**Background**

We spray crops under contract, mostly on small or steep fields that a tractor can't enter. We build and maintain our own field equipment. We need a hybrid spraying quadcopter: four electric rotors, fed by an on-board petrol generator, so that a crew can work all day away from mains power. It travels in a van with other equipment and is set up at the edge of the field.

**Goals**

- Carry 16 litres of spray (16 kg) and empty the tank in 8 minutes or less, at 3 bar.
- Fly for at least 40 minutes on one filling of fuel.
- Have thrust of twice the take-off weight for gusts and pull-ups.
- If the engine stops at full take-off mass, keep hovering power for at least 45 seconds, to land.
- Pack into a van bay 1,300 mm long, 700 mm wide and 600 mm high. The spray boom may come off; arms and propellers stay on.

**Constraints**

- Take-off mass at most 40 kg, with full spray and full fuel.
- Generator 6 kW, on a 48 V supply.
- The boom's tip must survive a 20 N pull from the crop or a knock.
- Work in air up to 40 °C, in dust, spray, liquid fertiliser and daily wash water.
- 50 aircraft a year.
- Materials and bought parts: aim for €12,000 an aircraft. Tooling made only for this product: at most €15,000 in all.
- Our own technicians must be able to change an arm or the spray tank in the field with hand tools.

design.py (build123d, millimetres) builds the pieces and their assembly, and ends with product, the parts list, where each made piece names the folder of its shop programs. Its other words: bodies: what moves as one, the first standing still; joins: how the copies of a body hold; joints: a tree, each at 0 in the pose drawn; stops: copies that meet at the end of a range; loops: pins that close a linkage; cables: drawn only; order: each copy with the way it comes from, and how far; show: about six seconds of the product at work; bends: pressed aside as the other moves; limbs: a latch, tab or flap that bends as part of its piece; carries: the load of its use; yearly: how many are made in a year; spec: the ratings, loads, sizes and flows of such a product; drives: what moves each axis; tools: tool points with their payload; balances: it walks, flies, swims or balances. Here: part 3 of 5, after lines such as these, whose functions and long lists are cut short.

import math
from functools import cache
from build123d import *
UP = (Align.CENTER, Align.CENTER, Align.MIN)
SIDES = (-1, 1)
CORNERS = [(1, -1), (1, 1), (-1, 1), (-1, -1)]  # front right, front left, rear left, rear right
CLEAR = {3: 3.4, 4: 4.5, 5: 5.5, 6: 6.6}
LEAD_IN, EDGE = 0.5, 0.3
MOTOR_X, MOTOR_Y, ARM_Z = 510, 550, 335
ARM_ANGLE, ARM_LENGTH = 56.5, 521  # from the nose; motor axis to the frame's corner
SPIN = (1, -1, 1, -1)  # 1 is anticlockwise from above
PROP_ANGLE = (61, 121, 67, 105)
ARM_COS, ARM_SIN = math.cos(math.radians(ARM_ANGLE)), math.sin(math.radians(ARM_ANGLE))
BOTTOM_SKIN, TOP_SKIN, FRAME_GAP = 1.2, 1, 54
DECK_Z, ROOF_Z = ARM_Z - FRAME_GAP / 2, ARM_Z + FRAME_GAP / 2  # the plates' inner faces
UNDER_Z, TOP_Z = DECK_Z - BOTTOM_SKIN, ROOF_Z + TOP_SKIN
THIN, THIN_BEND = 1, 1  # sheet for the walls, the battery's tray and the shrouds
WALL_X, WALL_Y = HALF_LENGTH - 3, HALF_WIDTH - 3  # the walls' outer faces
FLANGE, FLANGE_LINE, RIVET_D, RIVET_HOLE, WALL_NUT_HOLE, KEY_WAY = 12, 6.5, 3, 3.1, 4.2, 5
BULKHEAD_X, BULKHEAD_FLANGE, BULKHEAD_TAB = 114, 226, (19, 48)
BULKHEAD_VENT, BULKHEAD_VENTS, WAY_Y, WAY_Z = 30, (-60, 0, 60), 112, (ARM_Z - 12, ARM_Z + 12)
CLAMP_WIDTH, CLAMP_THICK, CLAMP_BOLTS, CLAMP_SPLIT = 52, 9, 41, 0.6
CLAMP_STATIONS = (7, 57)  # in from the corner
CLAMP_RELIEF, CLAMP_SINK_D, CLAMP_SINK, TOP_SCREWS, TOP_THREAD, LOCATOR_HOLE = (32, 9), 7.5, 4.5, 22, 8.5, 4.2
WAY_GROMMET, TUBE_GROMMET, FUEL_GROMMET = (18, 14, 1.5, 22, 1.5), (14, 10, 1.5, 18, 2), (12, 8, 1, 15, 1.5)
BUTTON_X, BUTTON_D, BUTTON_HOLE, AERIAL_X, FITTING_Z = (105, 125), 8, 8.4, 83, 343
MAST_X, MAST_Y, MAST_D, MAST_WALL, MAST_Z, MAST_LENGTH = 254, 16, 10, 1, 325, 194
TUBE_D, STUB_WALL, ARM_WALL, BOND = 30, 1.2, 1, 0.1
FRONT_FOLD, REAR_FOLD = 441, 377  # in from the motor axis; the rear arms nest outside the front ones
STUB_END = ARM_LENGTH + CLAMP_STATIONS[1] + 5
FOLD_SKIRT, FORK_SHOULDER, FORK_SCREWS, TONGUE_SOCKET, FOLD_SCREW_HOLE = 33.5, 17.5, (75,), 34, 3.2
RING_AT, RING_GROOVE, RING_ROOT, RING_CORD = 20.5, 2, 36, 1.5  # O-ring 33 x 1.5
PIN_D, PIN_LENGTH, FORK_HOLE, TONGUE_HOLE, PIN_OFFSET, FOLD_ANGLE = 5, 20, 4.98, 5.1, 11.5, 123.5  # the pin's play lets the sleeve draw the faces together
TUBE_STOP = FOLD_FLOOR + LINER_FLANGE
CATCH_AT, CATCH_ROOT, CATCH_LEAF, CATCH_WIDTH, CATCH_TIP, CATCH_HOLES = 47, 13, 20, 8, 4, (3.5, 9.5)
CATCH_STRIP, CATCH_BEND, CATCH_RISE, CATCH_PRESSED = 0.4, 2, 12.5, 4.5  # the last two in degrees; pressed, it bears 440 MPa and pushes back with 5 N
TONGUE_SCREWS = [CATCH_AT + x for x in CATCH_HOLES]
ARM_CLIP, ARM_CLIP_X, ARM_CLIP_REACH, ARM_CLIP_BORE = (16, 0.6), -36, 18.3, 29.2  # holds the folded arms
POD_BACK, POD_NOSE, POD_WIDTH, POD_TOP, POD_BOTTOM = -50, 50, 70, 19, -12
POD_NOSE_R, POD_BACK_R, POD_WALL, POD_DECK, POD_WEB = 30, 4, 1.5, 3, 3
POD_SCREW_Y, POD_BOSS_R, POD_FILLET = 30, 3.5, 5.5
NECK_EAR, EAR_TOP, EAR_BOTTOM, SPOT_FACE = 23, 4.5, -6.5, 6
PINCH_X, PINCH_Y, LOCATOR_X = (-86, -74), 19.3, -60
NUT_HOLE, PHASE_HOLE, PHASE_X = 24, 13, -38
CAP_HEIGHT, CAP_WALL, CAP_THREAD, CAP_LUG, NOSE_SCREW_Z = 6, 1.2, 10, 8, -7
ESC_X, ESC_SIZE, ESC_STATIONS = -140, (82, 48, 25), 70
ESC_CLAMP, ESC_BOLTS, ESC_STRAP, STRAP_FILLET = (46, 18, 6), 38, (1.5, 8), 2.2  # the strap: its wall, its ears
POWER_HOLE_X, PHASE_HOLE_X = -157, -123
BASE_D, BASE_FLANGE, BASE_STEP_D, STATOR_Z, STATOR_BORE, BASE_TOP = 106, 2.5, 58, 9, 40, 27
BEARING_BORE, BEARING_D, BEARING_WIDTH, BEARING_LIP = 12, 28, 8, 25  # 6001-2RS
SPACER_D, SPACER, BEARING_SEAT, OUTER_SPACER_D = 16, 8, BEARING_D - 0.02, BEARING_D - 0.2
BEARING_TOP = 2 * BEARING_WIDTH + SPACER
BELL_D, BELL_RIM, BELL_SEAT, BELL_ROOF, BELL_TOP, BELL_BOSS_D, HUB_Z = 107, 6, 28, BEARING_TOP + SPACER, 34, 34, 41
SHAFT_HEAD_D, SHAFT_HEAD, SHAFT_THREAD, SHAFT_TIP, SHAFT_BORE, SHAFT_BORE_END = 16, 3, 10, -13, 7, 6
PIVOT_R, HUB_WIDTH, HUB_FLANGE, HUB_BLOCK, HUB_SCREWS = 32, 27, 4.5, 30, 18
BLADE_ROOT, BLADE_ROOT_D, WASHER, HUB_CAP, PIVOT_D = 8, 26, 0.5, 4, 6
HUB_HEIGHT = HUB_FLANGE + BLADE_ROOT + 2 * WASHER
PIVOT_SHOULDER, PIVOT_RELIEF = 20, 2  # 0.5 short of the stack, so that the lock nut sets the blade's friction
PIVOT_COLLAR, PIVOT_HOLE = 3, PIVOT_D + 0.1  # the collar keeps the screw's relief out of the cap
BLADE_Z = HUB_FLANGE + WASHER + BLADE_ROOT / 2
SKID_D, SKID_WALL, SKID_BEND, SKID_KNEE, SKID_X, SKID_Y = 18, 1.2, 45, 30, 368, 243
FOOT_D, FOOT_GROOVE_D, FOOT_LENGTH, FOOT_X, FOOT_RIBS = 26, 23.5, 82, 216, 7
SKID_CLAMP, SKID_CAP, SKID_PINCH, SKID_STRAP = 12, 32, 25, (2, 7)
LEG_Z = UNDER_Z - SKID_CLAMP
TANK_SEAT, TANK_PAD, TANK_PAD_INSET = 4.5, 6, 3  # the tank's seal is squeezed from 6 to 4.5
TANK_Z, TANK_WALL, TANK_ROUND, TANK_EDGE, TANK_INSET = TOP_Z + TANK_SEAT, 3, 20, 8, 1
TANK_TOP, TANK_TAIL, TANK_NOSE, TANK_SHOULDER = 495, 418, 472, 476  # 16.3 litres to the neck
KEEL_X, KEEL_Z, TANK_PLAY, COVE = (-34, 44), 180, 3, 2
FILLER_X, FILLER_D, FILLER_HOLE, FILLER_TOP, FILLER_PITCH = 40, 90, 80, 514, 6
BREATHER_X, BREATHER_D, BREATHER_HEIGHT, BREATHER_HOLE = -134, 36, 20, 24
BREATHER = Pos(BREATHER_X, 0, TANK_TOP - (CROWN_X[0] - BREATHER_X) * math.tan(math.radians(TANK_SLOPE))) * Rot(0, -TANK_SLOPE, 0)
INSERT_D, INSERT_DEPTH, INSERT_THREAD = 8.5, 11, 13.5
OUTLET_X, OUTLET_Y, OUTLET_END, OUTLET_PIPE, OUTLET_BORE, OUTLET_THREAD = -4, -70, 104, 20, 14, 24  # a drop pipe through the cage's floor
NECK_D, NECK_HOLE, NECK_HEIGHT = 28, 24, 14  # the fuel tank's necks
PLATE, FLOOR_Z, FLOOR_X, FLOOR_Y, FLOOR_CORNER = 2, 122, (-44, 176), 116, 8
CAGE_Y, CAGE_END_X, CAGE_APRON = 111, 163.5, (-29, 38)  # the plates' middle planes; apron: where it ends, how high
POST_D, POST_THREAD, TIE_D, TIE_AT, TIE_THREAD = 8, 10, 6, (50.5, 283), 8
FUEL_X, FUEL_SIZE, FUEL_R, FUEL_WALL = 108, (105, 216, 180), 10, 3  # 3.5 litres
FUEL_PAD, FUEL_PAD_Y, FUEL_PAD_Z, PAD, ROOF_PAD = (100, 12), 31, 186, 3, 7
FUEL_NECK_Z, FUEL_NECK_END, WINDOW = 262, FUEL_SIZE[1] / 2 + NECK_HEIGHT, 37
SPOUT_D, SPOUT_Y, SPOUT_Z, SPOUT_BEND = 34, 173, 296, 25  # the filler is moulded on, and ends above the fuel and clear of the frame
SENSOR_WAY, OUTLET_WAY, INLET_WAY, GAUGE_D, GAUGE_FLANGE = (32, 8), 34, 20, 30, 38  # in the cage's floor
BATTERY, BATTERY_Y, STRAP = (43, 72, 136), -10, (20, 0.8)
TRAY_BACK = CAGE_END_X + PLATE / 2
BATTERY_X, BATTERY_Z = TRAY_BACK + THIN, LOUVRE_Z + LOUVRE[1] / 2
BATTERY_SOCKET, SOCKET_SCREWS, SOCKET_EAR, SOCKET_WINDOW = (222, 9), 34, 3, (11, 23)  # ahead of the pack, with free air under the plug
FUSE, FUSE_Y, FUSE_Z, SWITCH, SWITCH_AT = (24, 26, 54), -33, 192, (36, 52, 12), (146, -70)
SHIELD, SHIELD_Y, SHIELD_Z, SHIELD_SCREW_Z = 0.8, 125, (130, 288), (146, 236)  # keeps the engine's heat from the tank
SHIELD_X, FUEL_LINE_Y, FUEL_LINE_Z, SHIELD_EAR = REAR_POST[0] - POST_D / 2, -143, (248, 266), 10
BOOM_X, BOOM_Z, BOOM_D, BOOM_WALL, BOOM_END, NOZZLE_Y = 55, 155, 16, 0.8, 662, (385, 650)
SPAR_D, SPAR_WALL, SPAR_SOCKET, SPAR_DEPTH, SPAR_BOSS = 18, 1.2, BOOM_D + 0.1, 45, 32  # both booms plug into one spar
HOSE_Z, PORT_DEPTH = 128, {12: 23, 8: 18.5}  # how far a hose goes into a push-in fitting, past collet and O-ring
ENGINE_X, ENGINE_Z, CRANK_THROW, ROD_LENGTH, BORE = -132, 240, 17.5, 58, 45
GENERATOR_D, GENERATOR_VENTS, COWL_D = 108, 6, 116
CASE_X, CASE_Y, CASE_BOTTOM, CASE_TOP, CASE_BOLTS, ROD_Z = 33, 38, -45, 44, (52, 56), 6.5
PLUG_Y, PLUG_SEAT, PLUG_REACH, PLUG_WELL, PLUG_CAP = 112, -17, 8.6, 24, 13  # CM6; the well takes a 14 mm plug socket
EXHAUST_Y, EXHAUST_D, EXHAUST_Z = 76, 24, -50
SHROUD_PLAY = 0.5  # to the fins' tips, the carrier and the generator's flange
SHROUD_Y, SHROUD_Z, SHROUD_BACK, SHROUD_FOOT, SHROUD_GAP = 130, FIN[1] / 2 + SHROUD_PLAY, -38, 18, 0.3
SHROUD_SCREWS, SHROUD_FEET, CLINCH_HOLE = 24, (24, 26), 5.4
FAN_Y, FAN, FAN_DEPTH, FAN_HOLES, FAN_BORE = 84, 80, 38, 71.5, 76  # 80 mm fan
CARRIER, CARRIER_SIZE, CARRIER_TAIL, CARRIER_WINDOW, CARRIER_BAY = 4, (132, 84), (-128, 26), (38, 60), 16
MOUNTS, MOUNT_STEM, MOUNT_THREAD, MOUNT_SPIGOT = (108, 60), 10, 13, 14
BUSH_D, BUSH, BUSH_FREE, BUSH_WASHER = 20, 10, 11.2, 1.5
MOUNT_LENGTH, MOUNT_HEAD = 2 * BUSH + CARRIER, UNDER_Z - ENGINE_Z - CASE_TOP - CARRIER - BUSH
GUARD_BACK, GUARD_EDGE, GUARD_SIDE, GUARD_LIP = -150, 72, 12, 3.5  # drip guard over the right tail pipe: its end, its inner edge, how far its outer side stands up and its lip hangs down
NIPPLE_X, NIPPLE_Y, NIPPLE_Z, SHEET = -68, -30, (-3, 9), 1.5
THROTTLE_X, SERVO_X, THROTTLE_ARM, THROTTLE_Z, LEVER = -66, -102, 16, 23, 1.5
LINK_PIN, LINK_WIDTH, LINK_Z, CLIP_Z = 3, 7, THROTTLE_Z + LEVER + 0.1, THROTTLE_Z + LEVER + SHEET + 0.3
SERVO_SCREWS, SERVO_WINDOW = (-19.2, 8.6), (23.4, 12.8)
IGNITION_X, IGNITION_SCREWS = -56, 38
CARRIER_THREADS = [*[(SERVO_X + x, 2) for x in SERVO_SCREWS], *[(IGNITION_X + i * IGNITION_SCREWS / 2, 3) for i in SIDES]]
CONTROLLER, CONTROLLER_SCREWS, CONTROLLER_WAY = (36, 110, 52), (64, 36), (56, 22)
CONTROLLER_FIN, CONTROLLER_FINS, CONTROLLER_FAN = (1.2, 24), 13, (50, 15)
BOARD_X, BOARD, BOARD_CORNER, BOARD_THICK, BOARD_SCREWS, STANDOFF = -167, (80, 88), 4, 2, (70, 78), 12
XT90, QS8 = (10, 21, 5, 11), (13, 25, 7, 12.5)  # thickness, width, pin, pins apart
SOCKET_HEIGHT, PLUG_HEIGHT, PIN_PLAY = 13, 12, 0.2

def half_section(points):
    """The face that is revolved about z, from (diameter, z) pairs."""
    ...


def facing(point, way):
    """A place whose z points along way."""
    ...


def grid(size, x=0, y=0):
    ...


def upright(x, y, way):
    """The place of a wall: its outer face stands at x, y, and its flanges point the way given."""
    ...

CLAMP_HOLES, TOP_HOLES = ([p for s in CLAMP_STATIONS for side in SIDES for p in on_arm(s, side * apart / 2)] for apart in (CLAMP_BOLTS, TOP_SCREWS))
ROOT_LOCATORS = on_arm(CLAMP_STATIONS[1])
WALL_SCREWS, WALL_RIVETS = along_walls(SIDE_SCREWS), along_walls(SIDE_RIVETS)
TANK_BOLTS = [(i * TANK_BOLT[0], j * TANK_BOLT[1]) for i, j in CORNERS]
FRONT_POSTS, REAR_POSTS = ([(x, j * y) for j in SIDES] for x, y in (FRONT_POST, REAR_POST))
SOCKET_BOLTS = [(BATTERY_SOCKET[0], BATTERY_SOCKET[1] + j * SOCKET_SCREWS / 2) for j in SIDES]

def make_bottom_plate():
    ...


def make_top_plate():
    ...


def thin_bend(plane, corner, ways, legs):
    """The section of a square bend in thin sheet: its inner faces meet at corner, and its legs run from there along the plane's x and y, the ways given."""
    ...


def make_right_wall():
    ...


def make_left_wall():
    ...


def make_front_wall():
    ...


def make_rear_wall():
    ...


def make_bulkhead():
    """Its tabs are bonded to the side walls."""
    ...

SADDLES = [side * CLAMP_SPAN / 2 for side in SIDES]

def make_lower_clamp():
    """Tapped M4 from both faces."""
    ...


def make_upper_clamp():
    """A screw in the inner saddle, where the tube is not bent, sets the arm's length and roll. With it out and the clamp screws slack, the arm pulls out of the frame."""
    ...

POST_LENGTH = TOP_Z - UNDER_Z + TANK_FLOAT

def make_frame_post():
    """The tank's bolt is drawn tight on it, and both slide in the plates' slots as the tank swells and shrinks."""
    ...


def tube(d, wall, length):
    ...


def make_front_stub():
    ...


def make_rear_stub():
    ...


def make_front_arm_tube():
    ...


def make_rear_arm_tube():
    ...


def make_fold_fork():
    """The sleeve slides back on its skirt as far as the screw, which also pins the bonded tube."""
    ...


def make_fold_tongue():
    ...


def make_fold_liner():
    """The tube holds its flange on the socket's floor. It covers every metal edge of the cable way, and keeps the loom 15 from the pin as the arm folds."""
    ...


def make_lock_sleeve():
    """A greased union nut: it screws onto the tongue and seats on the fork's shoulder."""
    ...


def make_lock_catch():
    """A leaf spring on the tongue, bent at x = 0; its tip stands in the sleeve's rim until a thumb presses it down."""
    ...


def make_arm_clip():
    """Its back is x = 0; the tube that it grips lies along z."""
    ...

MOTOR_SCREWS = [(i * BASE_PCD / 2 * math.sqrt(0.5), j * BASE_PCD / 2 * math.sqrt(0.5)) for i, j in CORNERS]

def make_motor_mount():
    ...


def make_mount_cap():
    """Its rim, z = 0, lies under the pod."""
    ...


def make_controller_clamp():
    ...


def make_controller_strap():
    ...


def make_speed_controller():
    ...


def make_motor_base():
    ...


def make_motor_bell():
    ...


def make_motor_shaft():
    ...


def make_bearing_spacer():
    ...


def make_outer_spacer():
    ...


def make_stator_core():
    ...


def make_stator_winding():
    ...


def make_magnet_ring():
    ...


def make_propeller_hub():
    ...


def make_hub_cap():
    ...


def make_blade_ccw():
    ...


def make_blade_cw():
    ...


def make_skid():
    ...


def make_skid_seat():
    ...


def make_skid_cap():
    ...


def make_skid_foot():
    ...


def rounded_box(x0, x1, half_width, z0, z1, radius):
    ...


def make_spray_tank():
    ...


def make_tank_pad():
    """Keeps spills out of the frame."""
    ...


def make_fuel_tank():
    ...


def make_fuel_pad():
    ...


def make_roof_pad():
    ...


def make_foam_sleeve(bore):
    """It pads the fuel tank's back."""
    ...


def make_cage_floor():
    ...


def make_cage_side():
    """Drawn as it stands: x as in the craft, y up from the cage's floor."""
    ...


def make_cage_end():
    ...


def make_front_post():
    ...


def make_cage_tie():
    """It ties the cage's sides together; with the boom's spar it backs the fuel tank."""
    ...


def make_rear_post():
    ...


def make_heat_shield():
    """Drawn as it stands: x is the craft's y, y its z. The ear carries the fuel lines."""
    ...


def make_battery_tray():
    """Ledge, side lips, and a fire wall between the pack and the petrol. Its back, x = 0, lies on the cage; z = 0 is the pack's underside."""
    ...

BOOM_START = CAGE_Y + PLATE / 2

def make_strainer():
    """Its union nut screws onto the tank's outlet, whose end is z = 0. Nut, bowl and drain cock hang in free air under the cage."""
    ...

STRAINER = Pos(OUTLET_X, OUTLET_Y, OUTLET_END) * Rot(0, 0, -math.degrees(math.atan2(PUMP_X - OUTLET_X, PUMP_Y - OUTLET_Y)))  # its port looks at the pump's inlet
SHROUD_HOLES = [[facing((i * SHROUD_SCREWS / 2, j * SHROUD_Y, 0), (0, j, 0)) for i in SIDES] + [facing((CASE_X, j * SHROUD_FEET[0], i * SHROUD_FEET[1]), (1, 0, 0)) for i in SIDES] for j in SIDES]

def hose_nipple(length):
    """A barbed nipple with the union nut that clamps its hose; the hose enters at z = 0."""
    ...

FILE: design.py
@cache
def make_carburettor():
    """With its air filter, on the reed valve at the crankcase's back."""
    with BuildPart() as carburettor:
        with BuildSketch(Plane.YZ.offset(-51)):
            RectangleRounded(34, 34, 5)
        extrude(amount=-37)
        with Locations(facing((-88, 0, -10), (-1, 0, 0))):
            Cylinder(25, 32, align=UP)
        with Locations(*[facing((x, 0, -10), (-1, 0, 0)) for x in range(-92, -116, -6)]):
            add(tube(52, 3, 3), mode=Mode.SUBTRACT)
        with Locations(*[facing((NIPPLE_X, NIPPLE_Y, z), (0, 1, 0)) for z in NIPPLE_Z]):
            add(hose_nipple(14))
        with Locations(facing((-51, 0, 0), (1, 0, 0))):
            Hole(8, 50)
        with Locations((THROTTLE_X, 0, 17)):
            Hole(2.03, 30)
    return carburettor.part


def throttle_arm():
    """A lever with a grooved pin for the link."""
    groove = [(LINK_PIN, CLIP_Z), (2.3, CLIP_Z), (2.3, CLIP_Z + 0.65), (LINK_PIN, CLIP_Z + 0.65)]
    with BuildPart() as arm:
        with BuildSketch(Plane.XY.offset(THROTTLE_Z)):
            SlotCenterPoint((0, THROTTLE_ARM / 2), (0, 0), 6)
        extrude(amount=LEVER)
        revolve(Pos(0, THROTTLE_ARM) * half_section([(0, THROTTLE_Z), (LINK_PIN, THROTTLE_Z), *groove, (LINK_PIN, CLIP_Z + 1.6), (0, CLIP_Z + 1.6)]), Axis((0, THROTTLE_ARM, 0), (0, 0, 1)))
    return arm.part


@cache
def make_throttle():
    """Spindle, butterfly and lever."""
    with BuildPart() as throttle:
        revolve(half_section([(0, -12.9), (4, -12.9), (4, 17.1), (6, 17.1), (6, THROTTLE_Z), (0, THROTTLE_Z)]), Axis.Z)
        with Locations(facing((0, 0, 0), (1, 1, 0))):
            Cylinder(7.8, 0.8)
        add(throttle_arm())
    return throttle.part


@cache
def make_servo():
    """Micro servo, output down; its ears, z = 0, lie under the carrier."""
    middle = sum(SERVO_SCREWS) / 2
    with BuildPart() as servo:
        with BuildSketch(Plane.XY.offset(-6.8)):
            with Locations((middle, 0)):
                RectangleRounded(22.8, 12.2, 2)
        extrude(amount=22.7)
        with Locations((middle, 0, -1.25)):
            Box(32.3, 12.2, 2.5)
        with Locations((0, 0, -10.8)):
            Cylinder(5.8, 4, align=UP)
            Cylinder(2.45, 3, align=UP, mode=Mode.SUBTRACT)
        with Locations(*[(x, 0) for x in SERVO_SCREWS]):
            Hole(1.1)
    return servo.part


@cache
def make_servo_horn():
    with BuildPart() as horn:
        revolve(half_section([(0, THROTTLE_Z), (7, THROTTLE_Z), (7, CASE_TOP - 10.9), (4.8, CASE_TOP - 10.9), (4.8, CASE_TOP - 7.9), (0, CASE_TOP - 7.9)]), Axis.Z)
        add(throttle_arm())
    return horn.part


@cache
def make_throttle_link():
    length = THROTTLE_X - SERVO_X
    with BuildPart() as link:
        with BuildSketch():
            SlotCenterPoint((length / 2, 0), (0, 0), LINK_WIDTH)
        extrude(amount=SHEET)
        with Locations((0, 0), (length, 0)):
            Hole(LINK_PIN / 2 + 0.1)
    return link.part


@cache
def make_engine_carrier():
    with BuildPart() as carrier:
        with BuildSketch() as outline:
            Rectangle(*CARRIER_SIZE)
            Rectangle(-CARRIER_TAIL[0], CARRIER_TAIL[1], align=(Align.MAX, Align.CENTER))
            fillet(outline.vertices(), 8)
            RectangleRounded(*CARRIER_WINDOW, 8, mode=Mode.SUBTRACT)
            with Locations((CARRIER_SIZE[0] / 2, 0)):
                RectangleRounded(4 * CARRIER_BAY, 2 * CARRIER_BAY, 8, mode=Mode.SUBTRACT)
            with Locations((SERVO_X + sum(SERVO_SCREWS) / 2, 0)):
                RectangleRounded(*SERVO_WINDOW, 2, mode=Mode.SUBTRACT)
        extrude(amount=CARRIER)
        for places, d in ((grid(MOUNTS), MOUNT_SPIGOT), (grid(CASE_BOLTS), CLEAR[5]), *[([(x, 0)], d) for x, d in CARRIER_THREADS]):
            with Locations(*places):
                Hole(d / 2)
    return carrier.part


SHROUD_EAR = [z - ENGINE_Z + side * SHIELD_EAR for z, side in zip(FUEL_LINE_Z, SIDES)]
SHROUD_ROOF_Y, SHROUD_FLOOR_R = CARRIER_SIZE[1] / 2 + SHROUD_PLAY, COWL_D / 2 + SHROUD_PLAY  # the inboard edges of roof and floor
SHROUD_STEPS = [(math.sqrt(SHROUD_FLOOR_R ** 2 - CASE_X ** 2), CASE_BOTTOM + SHROUD_PLAY), (SHROUD_ROOF_Y, CASE_TOP - SHROUD_PLAY)]  # the front wall steps over the flange and under the carrier

@cache
def make_left_shroud():
    """A duct that closes on crankcase, carrier and generator flange, and opens aft; the fan on its front wall drives its air through the fins."""
    tangent, inboard, wide = CASE_X - THIN_BEND, SHROUD_ROOF_Y, SHROUD_Y - THIN_BEND - 2 * THIN
    with BuildPart() as shroud:
        for i in SIDES:  # outer wall, floor and roof
            extrude(thin_bend(Plane.YZ.offset(SHROUD_BACK), (SHROUD_Y, i * SHROUD_Z), (-1, -i), (SHROUD_Y - inboard, SHROUD_Z)), tangent - SHROUD_BACK, dir=(1, 0, 0))
            with Locations((tangent, inboard, i * (SHROUD_Z + THIN / 2))):
                Box(THIN_BEND - SHROUD_GAP, wide - inboard, THIN, align=(Align.MIN, Align.MIN, Align.CENTER))
        extrude(thin_bend(Plane.XY, (CASE_X, SHROUD_Y), (-1, -1), (THIN_BEND, SHROUD_Y - SHROUD_FOOT)), SHROUD_Z - THIN_BEND, both=True)
        with Locations((CASE_X, SHROUD_FOOT, 0)):
            Box(THIN, wide - SHROUD_FOOT, 2 * (SHROUD_Z + THIN), align=(Align.MIN, Align.MIN, Align.CENTER))
        with BuildSketch(Plane.XY.offset(-SHROUD_Z)):  # the floor slides on past the exhaust port and the flange
            Circle(SHROUD_FLOOR_R)
            with Locations((0, EXHAUST_Y / 2)):
                SlotCenterToCenter(EXHAUST_Y, EXHAUST_D + 2 * SHROUD_PLAY, rotation=90)
        extrude(amount=-THIN, mode=Mode.SUBTRACT)
        with BuildSketch(Plane.YZ.offset(CASE_X)):
            for step, edge in zip(SHROUD_STEPS, (Align.MAX, Align.MIN)):
                with Locations(step):
                    Rectangle(step[0], SHROUD_Z, align=(Align.MAX, edge))
            with Locations((FAN_Y, 0)):
                Circle(FAN_BORE / 2)
                with GridLocations(FAN_HOLES, FAN_HOLES, 2, 2):
                    Circle(CLINCH_HOLE / 2)
        extrude(amount=THIN, mode=Mode.SUBTRACT)
        with Locations(*[hole * Pos(0, 0, THIN) for hole in SHROUD_HOLES[1]]):
            Hole(CLEAR[4] / 2, THIN)
    return shroud.part


@cache
def make_right_shroud():
    """Its ear carries the fuel lines above the exhaust; its floor runs on over the tail pipe as a drip guard, whose lip also stiffens it."""
    face, wall = SHROUD_BACK - THIN_BEND, -SHROUD_Y - THIN
    with BuildPart() as shroud:
        add(mirror(make_left_shroud(), Plane.XZ, mode=Mode.PRIVATE))
        extrude(thin_bend(Plane.XY.offset(SHROUD_EAR[0]), (face, wall), (1, -1), (THIN_BEND, wall - FUEL_LINE_Y + SHIELD_EAR)), SHROUD_EAR[1] - SHROUD_EAR[0], dir=(0, 0, 1))
        fillet(shroud.edges().filter_by(Axis.X).group_by(Axis.Y)[0], 6)
        for corner, ways, legs in (((-SHROUD_Y, -SHROUD_Z), (1, 1), (SHROUD_Y - GUARD_EDGE - 8, GUARD_SIDE)), ((-GUARD_EDGE, -SHROUD_Z - THIN), (-1, -1), (10, GUARD_LIP))):
            extrude(thin_bend(Plane.YZ.offset(GUARD_BACK), corner, ways, legs), SHROUD_BACK - GUARD_BACK, dir=(1, 0, 0))
        with Locations(*[facing((face, FUEL_LINE_Y, z - ENGINE_Z), (1, 0, 0)) for z in FUEL_LINE_Z]):
            Hole(FUEL_GROMMET[0] / 2, THIN)
    return shroud.part


def fan_frame(size, depth):
    """The air leaves at z = 0, past the motor's struts."""
    with BuildPart() as frame:
        with BuildSketch():
            RectangleRounded(size, size, 4)
            Circle(size / 2 - 1.5, mode=Mode.SUBTRACT)
        extrude(amount=depth)
        with BuildSketch():
            Circle(size / 4)
            with PolarLocations(0, 4):
                Rectangle(size / 2 - 1, 3, align=(Align.MIN, Align.CENTER))
        extrude(amount=2.4)
        revolve(half_section([(0, 0), (4, 0), (4, depth - 1.9), (6, depth - 1.9), (6, depth - 0.5), (0, depth - 0.5)]), Axis.Z)
    return frame.part


def fan_rotor(size, depth):
    with BuildPart() as rotor:
        with Locations((0, 0, depth / 2)):
            with PolarLocations(size * 3 / 8 - 2, 7):
                Box(size / 4 + 4, 0.75 * depth, 1, rotation=(40, 0, 0))
        Cylinder(size / 2 - 2.2, depth, align=UP, mode=Mode.INTERSECT)
        with Locations((0, 0, 2.5)):
            Cylinder(size / 4, depth - 4.5, align=UP)
        Hole(2.03)
    return rotor.part


@cache
def make_fan_frame():
    with BuildPart() as frame:
        add(fan_frame(FAN, FAN_DEPTH))
        with GridLocations(FAN_HOLES, FAN_HOLES, 2, 2):
            Hole(CLEAR[4] / 2)
    return frame.part


@cache
def make_fan_rotor():
    return fan_rotor(FAN, FAN_DEPTH)


@cache
def make_controller_fan():
    return fan_rotor(*CONTROLLER_FAN)


MOUNT_OUTSIDE = [(MOUNT_STEM - 2 * LEAD_IN, -MOUNT_LENGTH), (MOUNT_STEM, LEAD_IN - MOUNT_LENGTH), (MOUNT_STEM, 0), (BUSH_D, 0), (BUSH_D, MOUNT_HEAD - LEAD_IN), (BUSH_D - 2 * LEAD_IN, MOUNT_HEAD)]


@cache
def make_mount_post():
    """Its stem passes the carrier and both bushes and sets their squeeze; without any rubber the engine still hangs on the washer under it."""
    with BuildPart() as post:
        revolve(half_section([(5, -MOUNT_LENGTH), *MOUNT_OUTSIDE, (5, MOUNT_HEAD)]), Axis.Z)
        with Locations((0, 0, MOUNT_HEAD), facing((0, 0, -MOUNT_LENGTH), (0, 0, -1))):
            Hole(3, MOUNT_THREAD)
    return post.part


@cache
def make_rubber_mount():
    """A stepped bush, drawn at its free height; its shoulder, z = 0, lies on the carrier."""
    spigot = 0.1 - CARRIER / 2
    with BuildPart() as bush:
        revolve(half_section([(MOUNT_STEM, spigot), (MOUNT_SPIGOT, spigot), (MOUNT_SPIGOT, 0), (BUSH_D, 0), (BUSH_D - 1, BUSH_FREE), (MOUNT_STEM, BUSH_FREE)]), Axis.Z)
    return bush.part


@cache
def make_ignition():
    with BuildPart() as module:
        add(rounded_box(-15, 15, 15, -3, 14, 2))
        split(bisect_by=Plane.XY)
        with BuildSketch():
            SlotCenterToCenter(IGNITION_SCREWS, 8)
        extrude(amount=3)
        with GridLocations(IGNITION_SCREWS, 0, 2, 1):
            Hole(CLEAR[3] / 2)
    return module.part


@cache
def make_generator_controller():
    """Rectifier, starter drive and engine governor in one finned case, with a fan that blows into the fins; its back is z = 0, y is up."""
    depth, width, height = CONTROLLER
    thick, reach = CONTROLLER_FIN
    pitch = (height - thick - 2) / (CONTROLLER_FINS - 1)
    with BuildPart() as case:
        with BuildSketch():
            RectangleRounded(width, height, 4)
        extrude(amount=depth)
        with Locations((0, 0, depth)):
            with GridLocations(0, pitch, 1, CONTROLLER_FINS - 1):
                Box(width, pitch - thick, 2 * reach, mode=Mode.SUBTRACT)
            add(fan_frame(*CONTROLLER_FAN))
        with Locations(*[facing((x, y, 0), (0, 0, -1)) for x, y in grid(CONTROLLER_SCREWS)]):
            Hole(2, 9)
    return case.part


# ---------------------------------------------------------------- avionics and fittings

def module(length, width, height):
    """A potted unit with a lid seam."""
    with BuildPart() as case:
        with BuildSketch():
            RectangleRounded(length, width, 3)
        extrude(amount=height)
        chamfer(case.edges().group_by(Axis.Z)[-1], 1)
        with BuildSketch(Plane.XY.offset(height)):
            RectangleRounded(length - 6, width - 6, 1.5)
        extrude(amount=-0.4, mode=Mode.SUBTRACT)
    return case.part


@cache
def make_flight_controller():
    return module(48, 62, 15)


@cache
def make_power_module():
    return module(26, 30, 12)


@cache
def make_receiver():
    return module(26, 30, 10)


@cache
def make_engine_display():
    return module(40, 24, 5)


@cache
def make_battery_switch():
    return module(*SWITCH)


@cache
def make_fuel_gauge():
    """The tank stands on its soft face, z = 0, through which it sounds the fuel's depth."""
    with BuildPart() as gauge:
        revolve(half_section([(0, 0), (GAUGE_D, 0), (GAUGE_D, -PLATE), (GAUGE_FLANGE, -PLATE), (GAUGE_FLANGE, -9), (GAUGE_FLANGE - 4, -11), (0, -11)]), Axis.Z)
    return gauge.part


@cache
def make_satellite_antenna():
    """z = 0 is the mast's top."""
    with BuildPart() as antenna:
        revolve(half_section([(MAST_D + BOND, -12), (13, -12), (15, -5), (56, -5), (62, -2), (62, 4), (54, 9), (30, 12), (0, 12), (0, 0), (MAST_D + BOND, 0)]), Axis.Z)
    return antenna.part


@cache
def make_aerial():
    """Right-angled whip; its stud points to -z, the whip to +y."""
    with BuildPart() as aerial:
        revolve(half_section([(0, -8), (6, -8), (6, 0), (10, 0), (10, 11), (0, 11)]), Axis.Z)
        with Locations(facing((0, 0, 7), (0, 1, 0))):
            Cone(3.5, 2, 60, align=UP)
    return aerial.part


@cache
def make_button():
    with BuildPart() as button:
        revolve(half_section([(0, -9), (BUTTON_D, -9), (BUTTON_D, 0), (12, 0), (11, 2), (7, 2), (7, 3.5), (0, 3.5)]), Axis.Z)
    return button.part


def keyed(kind):
    with BuildSketch() as section:
        Rectangle(*kind[:2])
        chamfer(section.vertices().group_by(Axis.Y)[0], 2.5)
    return section.sketch


@cache
def make_socket(kind):
    """With its keyed shroud; the pins point down."""
    thick, width, pin, apart = kind
    with BuildPart() as socket:
        extrude(keyed(kind), SOCKET_HEIGHT)
        with Locations((0, 0, SOCKET_HEIGHT)):
            Box(thick - 3, width - 6, 14, mode=Mode.SUBTRACT)
        with GridLocations(0, apart, 1, 2):
            Cylinder(pin / 2, 4, align=(Align.CENTER, Align.CENTER, Align.MAX))
    return socket.part


@cache
def make_plug(kind):
    with BuildPart() as plug:
        extrude(keyed(kind), PLUG_HEIGHT)
        Box(kind[0] - 3, kind[1] - 6, 13)
    return plug.part


@cache
def make_panel_socket():
    with BuildPart() as socket:
        add(make_socket(QS8))
        with BuildSketch():
            RectangleRounded(QS8[0], SOCKET_SCREWS + 9, 4)
        extrude(amount=SOCKET_EAR)
        with GridLocations(0, SOCKET_SCREWS, 1, 2):
            Hole(CLEAR[3] / 2)
    return socket.part


@cache
def make_fuse_holder():
    """Its back, x = 0, lies on the battery; the leads enter at its ends."""
    depth, width, height = FUSE
    with BuildPart() as holder:
        Box(depth, width, height, align=(Align.MIN, Align.CENTER, Align.MIN))
        fillet(holder.edges().filter_by(Axis.Z).group_by(Axis.X)[-1], 5)
        with Locations(*[(depth / 2, j * width / 2, height / 2) for j in SIDES]):
            Box(0.6, 1, height, mode=Mode.SUBTRACT)  # the lid's seam
    return holder.part


@cache
def make_battery():
    with BuildPart() as pack:
        Box(*BATTERY, align=(Align.MIN, Align.CENTER, Align.MIN))
        fillet(pack.edges(), 3)
    return pack.part


@cache
def make_battery_strap():
    """Round the pack, its tray and the cage's end."""
    width, thick = STRAP
    depth, height = PLATE + THIN + BATTERY[0], THIN + BATTERY[2]
    with BuildPart() as strap:
        with BuildSketch(Plane.XZ):
            with Locations((BATTERY[0] - depth / 2, BATTERY[2] - height / 2)):
                RectangleRounded(depth + 2 * thick, height + 2 * thick, thick)
                Rectangle(depth, height, mode=Mode.SUBTRACT)
        extrude(amount=width / 2, both=True)
    return strap.part


def screw_cap(thread, outside, depth, ribs):
    """z = 0 is the neck's top."""
    with BuildPart() as cap:
        revolve(half_section([(thread, -depth), (outside, -depth), (outside, 1), (outside - 4, 3), (0, 3), (0, 0), (thread, 0)]), Axis.Z)
        with Locations((0, 0, 1 - depth)):
            with PolarLocations(outside / 2, ribs):
                Cylinder(1.8, depth - 1, align=UP)
    return cap.part


def welded_neck(thread, hole, bore, flange, height):
    """Its flange, z = 0, lies on the tank; its spigot stands in the hole."""
    with BuildPart() as neck:
        revolve(half_section([(bore, -4), (hole - 0.2, -4), (hole - 0.2, 0), (flange, 0), (flange, 2), (thread, 3), (thread, height), (bore, height)]), Axis.Z)
    return neck.part


@cache
def make_filler_neck():
    return welded_neck(FILLER_D, FILLER_HOLE, FILLER_HOLE - 8, 104, FILLER_TOP - TANK_TOP)


@cache
def make_breather_neck():
    return welded_neck(BREATHER_D, BREATHER_HOLE, BREATHER_HOLE - 4, 46, BREATHER_HEIGHT)


@cache
def make_small_neck():
    return welded_neck(NECK_D, NECK_HOLE, NECK_HOLE - 4, 36, NECK_HEIGHT)


@cache
def make_tank_outlet():
    """Its flange, z = 0, lies on the keel; its pipe brings the union down to where a hand grips it."""
    end = KEEL_Z - OUTLET_END
    with BuildPart() as outlet:
        revolve(half_section([(OUTLET_BORE, -TANK_WALL), (OUTLET_PIPE - 0.2, -TANK_WALL), (OUTLET_PIPE - 0.2, 0), (34, 0), (34, 3), (OUTLET_PIPE, 5), (OUTLET_PIPE, end - 12),
                              (OUTLET_THREAD, end - 10), (OUTLET_THREAD, end), (OUTLET_BORE, end)]), Axis.Z)
    return outlet.part


@cache
def make_filler_cap():
    return screw_cap(FILLER_D, 102, 16, 20)


@cache
def make_breather_cap():
    with BuildPart() as cap:
        add(screw_cap(BREATHER_D, 42, 15, 10))
        Hole(1)
    return cap.part


BUNG_NIPPLE, BUNG_LINES = -24, 6


@cache
def make_fuel_bung():
    """A union ring holds it at any angle. It has the cock of the feed, and a non-return valve in the return."""
    out = -FUEL_LINE_Y - FUEL_NECK_END
    with BuildPart() as bung:
        add(screw_cap(NECK_D, 32, 8, 6))
        Cylinder(11, out + 6, align=UP)
        with Locations(*[facing((BUNG_NIPPLE, j * BUNG_LINES, out), (1, 0, 0)) for j in SIDES]):
            add(hose_nipple(-BUNG_NIPPLE))
        with Locations((0, -BUNG_LINES / 2, out + 6)):
            Box(18, 3, 6, align=UP)  # the cock's handle
    return bung.part


@cache
def make_fuel_cap():
    return screw_cap(NECK_D, 34, 10, 10)


@cache
def make_tank_insert():
    """Blind, M4; its flange is the tank's foot. Its barbs, 9.5 across, are melted 0.5 deep into the pocket's wall; it is drawn to their root"""
    top = TANK_SEAT + INSERT_DEPTH - 0.5
    with BuildPart() as insert:
        revolve(half_section([(4, 0), (14, 0), (14, TANK_SEAT), (INSERT_D, TANK_SEAT), (INSERT_D, top), (0, top), (0, INSERT_THREAD), (4, INSERT_THREAD)]), Axis.Z)
    return insert.part


# ---------------------------------------------------------------- standard parts

@cache
def make_button_screw(d, length):
    """ISO 7380."""
    head, height, key = {3: (5.7, 1.65, 2), 4: (7.6, 2.2, 2.5), 5: (9.5, 2.75, 3), 6: (10.5, 3.3, 4)}[d]
    with BuildPart() as screw:
        revolve(half_section([(0, -length), (0.8 * d, -length), (d, 0.1 * d - length), (d, 0), (head, 0), (head, 0.2 * height), (0.8 * head, 0.65 * height), (0.55 * head, height), (0, height)]), Axis.Z)
        with BuildSketch(Plane.XY.offset(height)):
            RegularPolygon(key / 2, 6, major_radius=False)
        extrude(amount=-0.6 * height, mode=Mode.SUBTRACT)
    return screw.part


@cache
def make_cap_screw(d, length):
    """ISO 4762."""
    head, key = {2: (3.8, 1.5), 3: (5.5, 2.5), 4: (7, 3), 5: (8.5, 4)}[d]
    with BuildPart() as screw:
        revolve(half_section([(0, -length), (0.8 * d, -length), (d, 0.1 * d - length), (d, 0), (head, 0), (head, 0.9 * d), (0.9 * head, d), (0, d)]), Axis.Z)
        with BuildSketch(Plane.XY.offset(d)):
            RegularPolygon(key / 2, 6, major_radius=False)
        extrude(amount=-0.55 * d, mode=Mode.SUBTRACT)
    return screw.part


@cache
def make_pivot_screw():
    """ISO 7379, 6 x 20, M5; z = 0 is the shoulder's end."""
    relief, top = PIVOT_SHOULDER - PIVOT_RELIEF, PIVOT_SHOULDER + 4.5
    with BuildPart() as screw:
        revolve(half_section([(0, -9.5), (4.04, -9.5), (5, -9.02), (5, -2.4), (3.86, -2.4), (3.86, 0), (5.64, 0), (PIVOT_D, 0.18), (PIVOT_D, relief), (5.64, relief),
                              (5.64, PIVOT_SHOULDER), (10, PIVOT_SHOULDER), (10, top - 0.4), (9.2, top), (0, top)]), Axis.Z)
        with BuildSketch(Plane.XY.offset(top)):
            RegularPolygon(1.5, 6, major_radius=False)
        extrude(amount=-2.4, mode=Mode.SUBTRACT)
    return screw.part


@cache
def make_washer(bore, outside, thick):
    return tube(outside, (outside - bore) / 2, thick)


@cache
def make_tapping_screw():
    """ST 2.9 x 9.5, pan head."""
    with BuildPart() as screw:
        revolve(half_section([(0, -9.5), (1.2, -9.5), (2.9, -7.5), (2.9, 0), (5.6, 0), (5.6, 1.3), (4.6, 2.1), (2.4, 2.4), (0, 2.4)]), Axis.Z)
        with Locations((0, 0, 2.4)):
            with PolarLocations(0, 2, angular_range=180):
                Box(3, 0.6, 2.6, mode=Mode.SUBTRACT)
    return screw.part


@cache
def make_cable_bush():
    """Its flange, z = 0, lies under the deck; its barb snaps out above."""
    waist, barb = PHASE_HOLE - 0.1, POD_DECK + 0.1
    with BuildPart() as bush:
        revolve(half_section([(12, -1.5), (15, -1.5), (15, 0), (waist, 0), (waist, barb), (PHASE_HOLE + 0.8, barb), (12, 7), (10.8, 7), (10.8, 0)]), Axis.Z)
        with PolarLocations(0, 2, 45, 180):
            Box(16, 1.5, 7, align=UP, mode=Mode.SUBTRACT)
    return bush.part


@cache
def make_grommet(hole, bore, panel, flange, lip):
    """The panel lies from z = 0 down."""
    with BuildPart() as grommet:
        with Locations((0, 0, lip / 2), (0, 0, -panel - lip / 2)):
            Cylinder(flange / 2, lip)
        fillet(grommet.edges(), 0.4 * lip)
        with Locations((0, 0, -panel / 2)):
            Cylinder(hole / 2, panel)
        Hole(bore / 2)
    return grommet.part


@cache
def make_tube_plug(d, wall):
    """z = 0 is the tube's end. Its ribs are 1 larger than the bore, and drawn as the tube bends them."""
    grip, core = d - 2 * wall + 0.08, d - 2 * wall - 2
    ribs = [p for z in (-10, -7, -4) for p in ((core, z), (grip, z + 1), (grip, z + 2), (core, z + 2))]
    with BuildPart() as plug:
        revolve(half_section([(core - 2, -10), *ribs, (core, 0), (d, 0), (d - 2, 3), (0, 3), (0, 1), (core - 2, 1)]), Axis.Z)
    return plug.part


@cache
def make_nut(d, flats, height, collar=0):
    with BuildPart() as nut:
        with BuildSketch():
            RegularPolygon(flats / 2, 6, major_radius=False)
        extrude(amount=height)
        revolve(half_section([(0, 0), (flats, 0), (1.2 * flats, 0.07 * flats), (1.2 * flats, height - 0.07 * flats), (flats, height), (0, height)]), Axis.Z, mode=Mode.INTERSECT)
        if collar:
            Cylinder(0.47 * flats, height + collar, align=UP)
        Hole(d / 2)
    return nut.part


@cache
def make_standoff():
    with BuildPart() as standoff:
        Cylinder(0.59 * 5.5, STANDOFF, align=UP)
        chamfer(standoff.edges().filter_by(GeomType.CIRCLE), 0.44)
        with BuildSketch():
            RegularPolygon(5.5 / 2, 6, major_radius=False, rotation=30)
        extrude(amount=STANDOFF, mode=Mode.INTERSECT)
        Hole(1.5)
    return standoff.part


@cache
def make_e_clip():
    """DIN 6799 2.3; it opens toward -y."""
    with BuildPart() as clip:
        with BuildSketch():
            Circle(3)
            Circle(1.15, mode=Mode.SUBTRACT)
            Rectangle(1.94, 3, align=(Align.CENTER, Align.MAX), mode=Mode.SUBTRACT)
        extrude(amount=0.6)
    return clip.part


@cache
def make_clinch_nut(d):
    shank, body, height = {3: (WALL_NUT_HOLE, 6.3, 1.5), 4: (CLINCH_HOLE, 7.9, 2)}[d]
    with BuildPart() as nut:
        revolve(half_section([(d, -0.9), (shank, -0.9), (shank, 0), (body, 0), (body, height), (d, height)]), Axis.Z)
    return nut.part


@cache
def make_rivet():
    """As set, through the bottom plate and a flange."""
    grip = BOTTOM_SKIN + THIN
    head = [(RIVET_D, 0), (5.2, 0), (4.6, 1), (2.6, 1.6), (0, 1.8)]
    with BuildPart() as rivet:
        revolve(half_section(head[::-1] + [(d, -grip - z) for d, z in head]), Axis.Z)
    return rivet.part


@cache
def make_inner_ring():
    return tube(17.1, (17.1 - BEARING_BORE) / 2, BEARING_WIDTH)


@cache
def make_outer_ring():
    with BuildPart() as ring:
        add(tube(BEARING_D, (BEARING_D - 17.6) / 2, BEARING_WIDTH))
        chamfer(ring.edges().filter_by(GeomType.CIRCLE).group_by(SortBy.RADIUS)[-1], 0.3)
    return ring.part


@cache
def make_hinge_pin():
    """ISO 8734, 5 m6 x 20."""
    with BuildPart() as pin:
        revolve(half_section([(0, 0), (PIN_D - 0.43, 0), (PIN_D, 0.8), (PIN_D, PIN_LENGTH), (0, PIN_LENGTH)]), Axis.Z)
        fillet(pin.edges().sort_by(Axis.Z)[-1], 0.4)
    return pin.part


@cache
def make_o_ring():
    with BuildPart() as ring:
        Torus((RING_ROOT - RING_CORD) / 2, RING_CORD / 2)
    return ring.part


@cache
def make_blade_washer():
    return tube(24, 8.9, WASHER)


# ---------------------------------------------------------------- places

UPSIDE_DOWN = Rot(180, 0, 0)
HEADINGS = [math.degrees(math.atan2(j * ARM_SIN, i * ARM_COS)) for i, j in CORNERS]
ARMS = [Pos(i * MOTOR_X, j * MOTOR_Y, ARM_Z) * Rot(0, 0, a) for (i, j), a in zip(CORNERS, HEADINGS)]  # x outward from the motor axis
FOLD_AT = [FRONT_FOLD if i > 0 else REAR_FOLD for i, _ in CORNERS]
HANDS = [i * j for i, j in CORNERS]  # the side of the arm that its pin lies on
FOLDS = [arm * Pos(-at, 0, 0) * Rot(0 if hand > 0 else 180, 0, 0) for arm, at, hand in zip(ARMS, FOLD_AT, HANDS)]
OUTWARD, INWARD = Rot(0, 90, 0), Rot(0, -90, 0)  # lay a piece's z along the arm
MOTORS = [arm * Pos(0, 0, POD_TOP) for arm in ARMS]
ROTORS = [Pos(i * MOTOR_X, j * MOTOR_Y, ARM_Z + POD_TOP) * Rot(0, 0, a) for (i, j), a in zip(CORNERS, PROP_ANGLE)]
PIVOTS = [rotor * Rot(0, 0, a) * Pos(PIVOT_R, 0, HUB_Z) for rotor in ROTORS for a in (0, 180)]
ACROSS = Plane.YZ.location  # a clamp on the arm: its bore along the arm, its y up
HALVES = (Rot(0, 0, 180), Rot(0, 0, 0))  # lower, upper
ROOT_CLAMPS = [arm * Pos(-ARM_LENGTH - sum(CLAMP_STATIONS) / 2, 0, 0) for arm in ARMS]
SKID_SEATS = [at * Pos(-s, 0, LEG_Z - ARM_Z) * ACROSS for at in ROOT_CLAMPS for s in SADDLES]
CATCHES = [at * Plane((CATCH_AT, TONGUE_SOCKET / 2, 0), (1, 0, 0), (0, 1, 0)).location for at in FOLDS]
FOLD_SCREWS = [at * facing((x, y, 0), (0, 1, 0)) for at in FOLDS for x, y in ((-FORK_SCREWS[0], FOLD_SKIRT / 2), *[(x, TONGUE_SOCKET / 2 + CATCH_STRIP) for x in TONGUE_SCREWS])]
ARM_CLIPS = [arm * Pos(ARM_CLIP_X, hand * POD_WIDTH / 2, 0) * Plane(origin=(0, 0, 0), x_dir=(0, hand, 0), z_dir=(1, 0, 0)).location for arm, hand in zip(ARMS[2:], HANDS[2:])]
MAST_LOCK = 16, MAST_X - math.sqrt((MAST_D / 2 - MAST_WALL) ** 2 - 1.6 ** 2)  # the screw's length, and where its tip bears
ENGINE = Pos(ENGINE_X, 0, ENGINE_Z)
FANS = [ENGINE * Pos(CASE_X + THIN, j * FAN_Y, 0) * OUTWARD for j in SIDES]
PLUG_SEATS = [ENGINE * Pos(PLUG_SEAT, j * PLUG_Y, 0) * INWARD for j in SIDES]
MOUNT_TOPS = [ENGINE * Pos(x, y, CASE_TOP + CARRIER + BUSH) for x, y in grid(MOUNTS)]
NOZZLES = [[Pos(BOOM_X, j * y, HOSE_Z) * Rot(0, 0, 0 if j * way > 0 else 180) for j in SIDES] for y, way in zip(NOZZLE_Y, (1, -1))]
HANGERS = [Pos(BOOM_X, j * y, BOOM_Z) * Plane.XZ.location for j in SIDES for y in NOZZLE_Y]
BOOM_CLAMPS = [Plane((BOOM_X, j * BOOM_START, BOOM_Z), (1, 0, 0), (0, j, 0)).location for j in SIDES]
FUEL_PADS = [*[Plane((FUEL_X, j * (CAGE_Y - PLATE / 2), FUEL_PAD_Z), (0, 0, 1), (0, -j, 0)).location for j in SIDES],
             *[Plane((CAGE_END_X - PLATE / 2, j * FUEL_PAD_Y, FUEL_PAD_Z), (0, 0, 1), (-1, 0, 0)).location for j in SIDES]]
BOARD_TOP, TRAY_TOP = DECK_Z + STANDOFF + BOARD_THICK, DECK_Z + STANDOFF + PLATE
REAR_FACE, FRONT_FACE, RIGHT_FACE = -WALL_X, WALL_X, -WALL_Y
POST_FOOT = TOP_Z - POST_LENGTH
FUEL_EARS = (SHIELD_X, ENGINE_X + SHROUD_BACK - THIN_BEND)
RECTIFIER = Pos(REAR_FACE, 0, ARM_Z) * Rot(0, 0, 180) * ACROSS


def standing(y, z):
    """A plate across y, by its middle plane."""
    return Pos(0, y + PLATE / 2, z) * Plane.XZ.location


def crosswise(x, z):
    return Pos(x - PLATE / 2, 0, z) * ACROSS


def from_below(x, y, z):
    return Pos(x, y, z) * UPSIDE_DOWN


if __name__ == "__main__":
    assembly = Compound(children=[
        Pos(0, 0, UNDER_Z) * make_bottom_plate(),  # Bottom plate-1
        Pos(0, 0, ROOF_Z) * make_top_plate(),  # Top plate-1
        upright(0, -WALL_Y, (0, 1)) * make_right_wall(),  # Right wall-1
        upright(0, WALL_Y, (0, -1)) * make_left_wall(),  # Left wall-1
        upright(WALL_X, 0, (-1, 0)) * make_front_wall(),  # Front wall-1
        upright(-WALL_X, 0, (1, 0)) * make_rear_wall(),  # Rear wall-1
        *[upright(i * BULKHEAD_X, 0, (i, 0)) * make_bulkhead() for i in (1, -1)],  # Bulkhead
        *[facing((i * (BULKHEAD_X + THIN), j * WAY_Y, z), (i, 0, 0)) * make_grommet(*WAY_GROMMET) for i in (1, -1) for j in SIDES for z in WAY_Z],  # Bulkhead grommet
        *[from_below(x, y, UNDER_Z) * make_rivet() for x, y in WALL_RIVETS],  # Wall rivet
        *[from_below(x, y, ROOF_Z - THIN) * make_clinch_nut(3) for x, y in WALL_SCREWS],  # Wall nut
        *[Pos(x, y, TOP_Z) * make_button_screw(3, 5) for x, y in WALL_SCREWS],  # Wall screw
        *[at * ACROSS * HALVES[0] * make_lower_clamp() for at in ROOT_CLAMPS],  # Lower clamp
        *[at * ACROSS * make_upper_clamp() for at in ROOT_CLAMPS],  # Upper clamp
        *[Pos(x, y, ROOF_Z - CLAMP_SINK) * make_cap_screw(4, 30) for x, y in CLAMP_HOLES],  # Clamp screw
        *[Pos(x, y, TOP_Z) * make_button_screw(4, 8) for x, y in TOP_HOLES],  # Top screw
        *[Pos(x, y, TOP_Z) * make_button_screw(4, 16) for x, y in ROOT_LOCATORS],  # Root screw
        *[Pos(x, y, POST_FOOT) * make_frame_post() for x, y in TANK_BOLTS],  # Frame post
        *[Rot(0, 0, a) * make_skid() for a in (180, 0)],  # Skid
        *[at * make_skid_seat() for at in SKID_SEATS],  # Skid seat
        *[from_below(x, y, LEG_Z + CLAMP_SPLIT / 2) * make_cap_screw(4, 25) for x, y in CLAMP_HOLES],  # Seat screw
        *[at * HALVES[0] * make_skid_cap() for at in SKID_SEATS],  # Skid cap
        *[at * facing((side * SKID_PINCH / 2, -SKID_STRAP[1], 0), (0, -1, 0)) * make_cap_screw(3, 16) for at in SKID_SEATS for side in SIDES],  # Skid screw
        *[arm * Pos(-STUB_END, 0, LEG_Z - ARM_Z) * INWARD * make_tube_plug(SKID_D, SKID_WALL) for arm in ARMS],  # Skid plug
        *[facing((i * FOOT_X, j * SKID_Y, FOOT_D / 2), (i, 0, 0)) * make_skid_foot() for i, j in CORNERS],  # Skid foot

        *[arm * Pos(-FRONT_FOLD - TUBE_STOP, 0, 0) * INWARD * make_front_stub() for arm in ARMS[:2]],  # Front stub
        *[arm * Pos(-REAR_FOLD - TUBE_STOP, 0, 0) * INWARD * make_rear_stub() for arm in ARMS[2:]],  # Rear stub
        *[at * OUTWARD * make_fold_fork() for at in FOLDS],  # Fold fork
        *[at * INWARD * make_fold_tongue() for at in FOLDS],  # Fold tongue
        *[at * OUTWARD * make_lock_sleeve() for at in FOLDS],  # Lock sleeve
        *[at * Pos(0, PIN_OFFSET, -PIN_LENGTH / 2) * make_hinge_pin() for at in FOLDS],  # Hinge pin
        *[at * Pos(-RING_AT, 0, 0) * OUTWARD * make_o_ring() for at in FOLDS],  # Sleeve O-ring
        *[at * side * make_fold_liner() for at in FOLDS for side in (OUTWARD, INWARD)],  # Fold liner
        *[at * make_lock_catch() for at in CATCHES],  # Lock catch
        *[at * make_button_screw(3, 4) for at in FOLD_SCREWS],  # Fold screw
        *[arm * Pos(POD_BACK, 0, 0) * INWARD * make_front_arm_tube() for arm in ARMS[:2]],  # Front arm tube
        *[arm * Pos(POD_BACK, 0, 0) * INWARD * make_rear_arm_tube() for arm in ARMS[2:]],  # Rear arm tube

        *[arm * Pos(x, 0, TUBE_D / 2) * make_grommet(*TUBE_GROMMET) for arm in ARMS for x in (POWER_HOLE_X, PHASE_HOLE_X)],  # Tube grommet
        *[arm * make_motor_mount() for arm in ARMS],  # Motor mount
        *[arm * Pos(x, PINCH_Y, EAR_TOP) * make_cap_screw(3, 12) for arm in ARMS for x in PINCH_X],  # Pinch screw
        *[arm * Pos(LOCATOR_X, 0, POD_TOP) * make_button_screw(4, 6) for arm in ARMS],  # Locating screw
        *[arm * Pos(0, 0, POD_BOTTOM) * make_mount_cap() for arm in ARMS],  # Mount cap
        *[arm * from_below(0, j * POD_SCREW_Y, POD_BOTTOM - 3) * make_button_screw(3, 10) for arm in ARMS for j in SIDES],  # Cap screw
        *[arm * Pos(POD_NOSE, 0, NOSE_SCREW_Z) * OUTWARD * make_tapping_screw() for arm in ARMS],  # Nose screw
        *[at * make_arm_clip() for at in ARM_CLIPS],  # Arm clip
        *[at * Pos(ARM_CLIP[1], 0, 0) * OUTWARD * make_button_screw(3, 8) for at in ARM_CLIPS],  # Arm clip screw
        *[at * Pos(-POD_WALL, 0, 0) * INWARD * make_nut(3, 5.5, 2.4, 1.6) for at in ARM_CLIPS],  # Arm clip nut
        *[arm * Pos(ESC_X + i * ESC_STATIONS / 2, 0, 0) * ACROSS * make_controller_clamp() for arm in ARMS for i in SIDES],  # Controller clamp
        *[arm * Pos(ESC_X + i * ESC_STATIONS / 2, 0, 0) * ACROSS * HALVES[0] * make_controller_strap() for arm in ARMS for i in SIDES],  # Controller strap
        *[arm * Pos(ESC_X, 0, ESC_CLAMP[1]) * make_speed_controller() for arm in ARMS],  # Speed controller
        *[arm * from_below(x, y, -ESC_STRAP[1]) * make_cap_screw(3, 35) for arm in ARMS for x, y in grid((ESC_STATIONS, ESC_BOLTS), ESC_X)],  # Controller screw

        *[motor * make_motor_base() for motor in MOTORS],  # Motor base
        *[motor * from_below(x, y, -POD_DECK) * make_cap_screw(4, 10) for motor in MOTORS for x, y in MOTOR_SCREWS],  # Motor screw
        *[motor * Pos(0, 0, STATOR_Z) * make_stator_core() for motor in MOTORS],  # Stator core
        *[motor * Pos(0, 0, STATOR_Z) * make_stator_winding() for motor in MOTORS],  # Stator winding
        *[motor * Pos(0, 0, z) * make_outer_ring() for motor in MOTORS for z in (0, BEARING_WIDTH + SPACER)],  # Bearing outer ring
        *[rotor * Pos(0, 0, z) * make_inner_ring() for rotor in ROTORS for z in (0, BEARING_WIDTH + SPACER)],  # Bearing inner ring
        *[rotor * Pos(0, 0, z) * make_bearing_spacer() for rotor in ROTORS for z in (BEARING_WIDTH, BEARING_TOP)],  # Bearing spacer
        *[motor * Pos(0, 0, BEARING_WIDTH) * make_outer_spacer() for motor in MOTORS],  # Outer spacer
        *[motor * Pos(PHASE_X, 0, -POD_DECK) * make_cable_bush() for motor in MOTORS],  # Cable bush
        *[rotor * make_motor_shaft() for rotor in ROTORS],  # Motor shaft
        *[rotor * UPSIDE_DOWN * make_nut(SHAFT_THREAD, 16, 8.4, 3) for rotor in ROTORS],  # Shaft nut
        *[rotor * make_motor_bell() for rotor in ROTORS],  # Motor bell
        *[rotor * Pos(0, 0, BELL_SEAT) * make_magnet_ring() for rotor in ROTORS],  # Magnet ring
        *[rotor * Pos(0, 0, HUB_Z) * make_propeller_hub() for rotor in ROTORS],  # Propeller hub
        *[rotor * Pos(0, 0, HUB_Z + HUB_HEIGHT) * make_hub_cap() for rotor in ROTORS],  # Hub cap
        *[rotor * Pos(x, y, HUB_Z + HUB_HEIGHT + HUB_CAP) * make_button_screw(4, 25) for rotor in ROTORS for x, y in grid((HUB_SCREWS, HUB_SCREWS))],  # Hub screw
        *[pivot * Pos(0, 0, HUB_HEIGHT + HUB_CAP) * make_washer(6.2, 10, PIVOT_COLLAR) for pivot in PIVOTS],  # Pivot collar
        *[pivot * Pos(0, 0, HUB_HEIGHT + HUB_CAP + PIVOT_COLLAR - PIVOT_SHOULDER) * make_pivot_screw() for pivot in PIVOTS],  # Pivot screw
        *[pivot * UPSIDE_DOWN * make_washer(5.3, 10, 1) for pivot in PIVOTS],  # Pivot washer
        *[pivot * from_below(0, 0, -1) * make_nut(5, 8, 4.7, 1.5) for pivot in PIVOTS],  # Pivot nut
        *[pivot * Pos(0, 0, z) * make_blade_washer() for pivot in PIVOTS for z in (HUB_FLANGE, HUB_HEIGHT - WASHER)],  # Blade washer
        *[pivot * Pos(0, 0, BLADE_Z) * make_blade_ccw() for n, pivot in enumerate(PIVOTS) if SPIN[n // 2] > 0],  # Blade CCW
        *[pivot * Pos(0, 0, BLADE_Z) * make_blade_cw() for n, pivot in enumerate(PIVOTS) if SPIN[n // 2] < 0],  # Blade CW

        Pos(0, 0, TOP_Z) * make_tank_pad(),  # Tank pad-1
        Pos(0, 0, 0) * make_spray_tank(),  # Spray tank-1
        *[Pos(x, y, TOP_Z) * make_tank_insert() for x, y in TANK_BOLTS],  # Tank insert
        *[from_below(x, y, POST_FOOT) * make_washer(4.3, 14, 1) for x, y in TANK_BOLTS],  # Tank washer
        *[from_below(x, y, POST_FOOT - 1) * make_cap_screw(4, 70) for x, y in TANK_BOLTS],  # Tank bolt
        Pos(FILLER_X, 0, TANK_TOP) * make_filler_neck(),  # Filler neck-1
        Pos(FILLER_X, 0, FILLER_TOP) * make_filler_cap(),  # Filler cap-1
        BREATHER * make_breather_neck(),  # Breather neck-1
        BREATHER * Pos(0, 0, BREATHER_HEIGHT) * make_breather_cap(),  # Breather cap-1
        from_below(OUTLET_X, OUTLET_Y, KEEL_Z) * make_tank_outlet(),  # Tank outlet-1
        STRAINER * make_strainer(),  # Strainer-1

        Pos(0, 0, FLOOR_Z - PLATE) * make_cage_floor(),  # Cage floor-1
        *[standing(j * CAGE_Y, FLOOR_Z) * make_cage_side() for j in SIDES],  # Cage side
        crosswise(CAGE_END_X, FLOOR_Z) * make_cage_end(),  # Cage end-1
        facing((TIE_AT[0], PLATE / 2 - CAGE_Y, TIE_AT[1]), (0, 1, 0)) * make_cage_tie(),  # Cage tie-1
        *[facing((TIE_AT[0], j * BOOM_START, TIE_AT[1]), (0, j, 0)) * make_button_screw(3, 8) for j in SIDES],  # Tie screw
        *[Pos(x, y, FLOOR_Z) * make_front_post() for x, y in FRONT_POSTS],  # Front post
        *[Pos(x, y, FLOOR_Z) * make_rear_post() for x, y in REAR_POSTS],  # Rear post
        Pos(SHIELD_X - SHIELD, 0, 0) * ACROSS * make_heat_shield(),  # Heat shield-1
        *[Pos(SHIELD_X - SHIELD, y, z) * INWARD * make_button_screw(3, 8) for _, y in REAR_POSTS for z in SHIELD_SCREW_Z],  # Shield screw
        *[Pos(x, FUEL_LINE_Y, z) * OUTWARD * make_grommet(*FUEL_GROMMET) for x in FUEL_EARS for z in FUEL_LINE_Z],  # Fuel grommet
        *[Pos(x, y, DECK_Z + THIN * (x < 0)) * make_button_screw(4, 10) for x, y in FRONT_POSTS + REAR_POSTS],  # Post screw
        *[from_below(x, y, FLOOR_Z - PLATE) * make_button_screw(4, 10) for x, y in FRONT_POSTS + REAR_POSTS],  # Post screw
        Pos(FUEL_X, 0, FLOOR_Z) * make_fuel_tank(),  # Fuel tank-1
        facing((FUEL_X, -FUEL_SIZE[1] / 2, FUEL_NECK_Z), (0, -1, 0)) * make_small_neck(),  # Fuel neck-1
        Pos(FUEL_X, SPOUT_Y, SPOUT_Z) * make_small_neck(),  # Fuel neck-2
        *[at * make_fuel_pad() for at in FUEL_PADS],  # Fuel pad
        facing((BOOM_X, -FUEL_PAD[0] / 2, BOOM_Z), (0, 1, 0)) * make_foam_sleeve(SPAR_D),  # Spar sleeve-1
        facing((TIE_AT[0], -FUEL_PAD[0] / 2, TIE_AT[1]), (0, 1, 0)) * make_foam_sleeve(TIE_D),  # Tie sleeve-1
        Plane((FUEL_X, 0, UNDER_Z), (0, 1, 0), (0, 0, -1)).location * make_roof_pad(),  # Roof pad-1
        Pos(FUEL_X, 0, FLOOR_Z) * make_fuel_gauge(),  # Fuel gauge-1
        Pos(FUEL_X, -FUEL_NECK_END, FUEL_NECK_Z) * Plane.XZ.location * make_fuel_bung(),  # Fuel bung-1
        Pos(FUEL_X, SPOUT_Y, SPOUT_Z + NECK_HEIGHT) * make_fuel_cap(),  # Fuel cap-1
        Pos(TRAY_BACK, BATTERY_Y, BATTERY_Z) * make_battery_tray(),  # Battery tray-1
        Pos(BATTERY_X, BATTERY_Y, BATTERY_Z) * make_battery(),  # Battery-1
        Pos(BATTERY_X, BATTERY_Y, BATTERY_Z) * make_battery_strap(),  # Battery strap-1
        Pos(BATTERY_X + BATTERY[0], FUSE_Y, FUSE_Z) * make_fuse_holder(),  # Battery fuse-1
        from_below(*BATTERY_SOCKET, UNDER_Z) * make_panel_socket(),  # Battery socket-1
        *[from_below(x, y, UNDER_Z - SOCKET_EAR) * make_button_screw(3, 10) for x, y in SOCKET_BOLTS],  # Socket screw
        *[Pos(x, y, DECK_Z) * make_nut(3, 5.5, 2.4, 1.6) for x, y in SOCKET_BOLTS],  # Socket nut
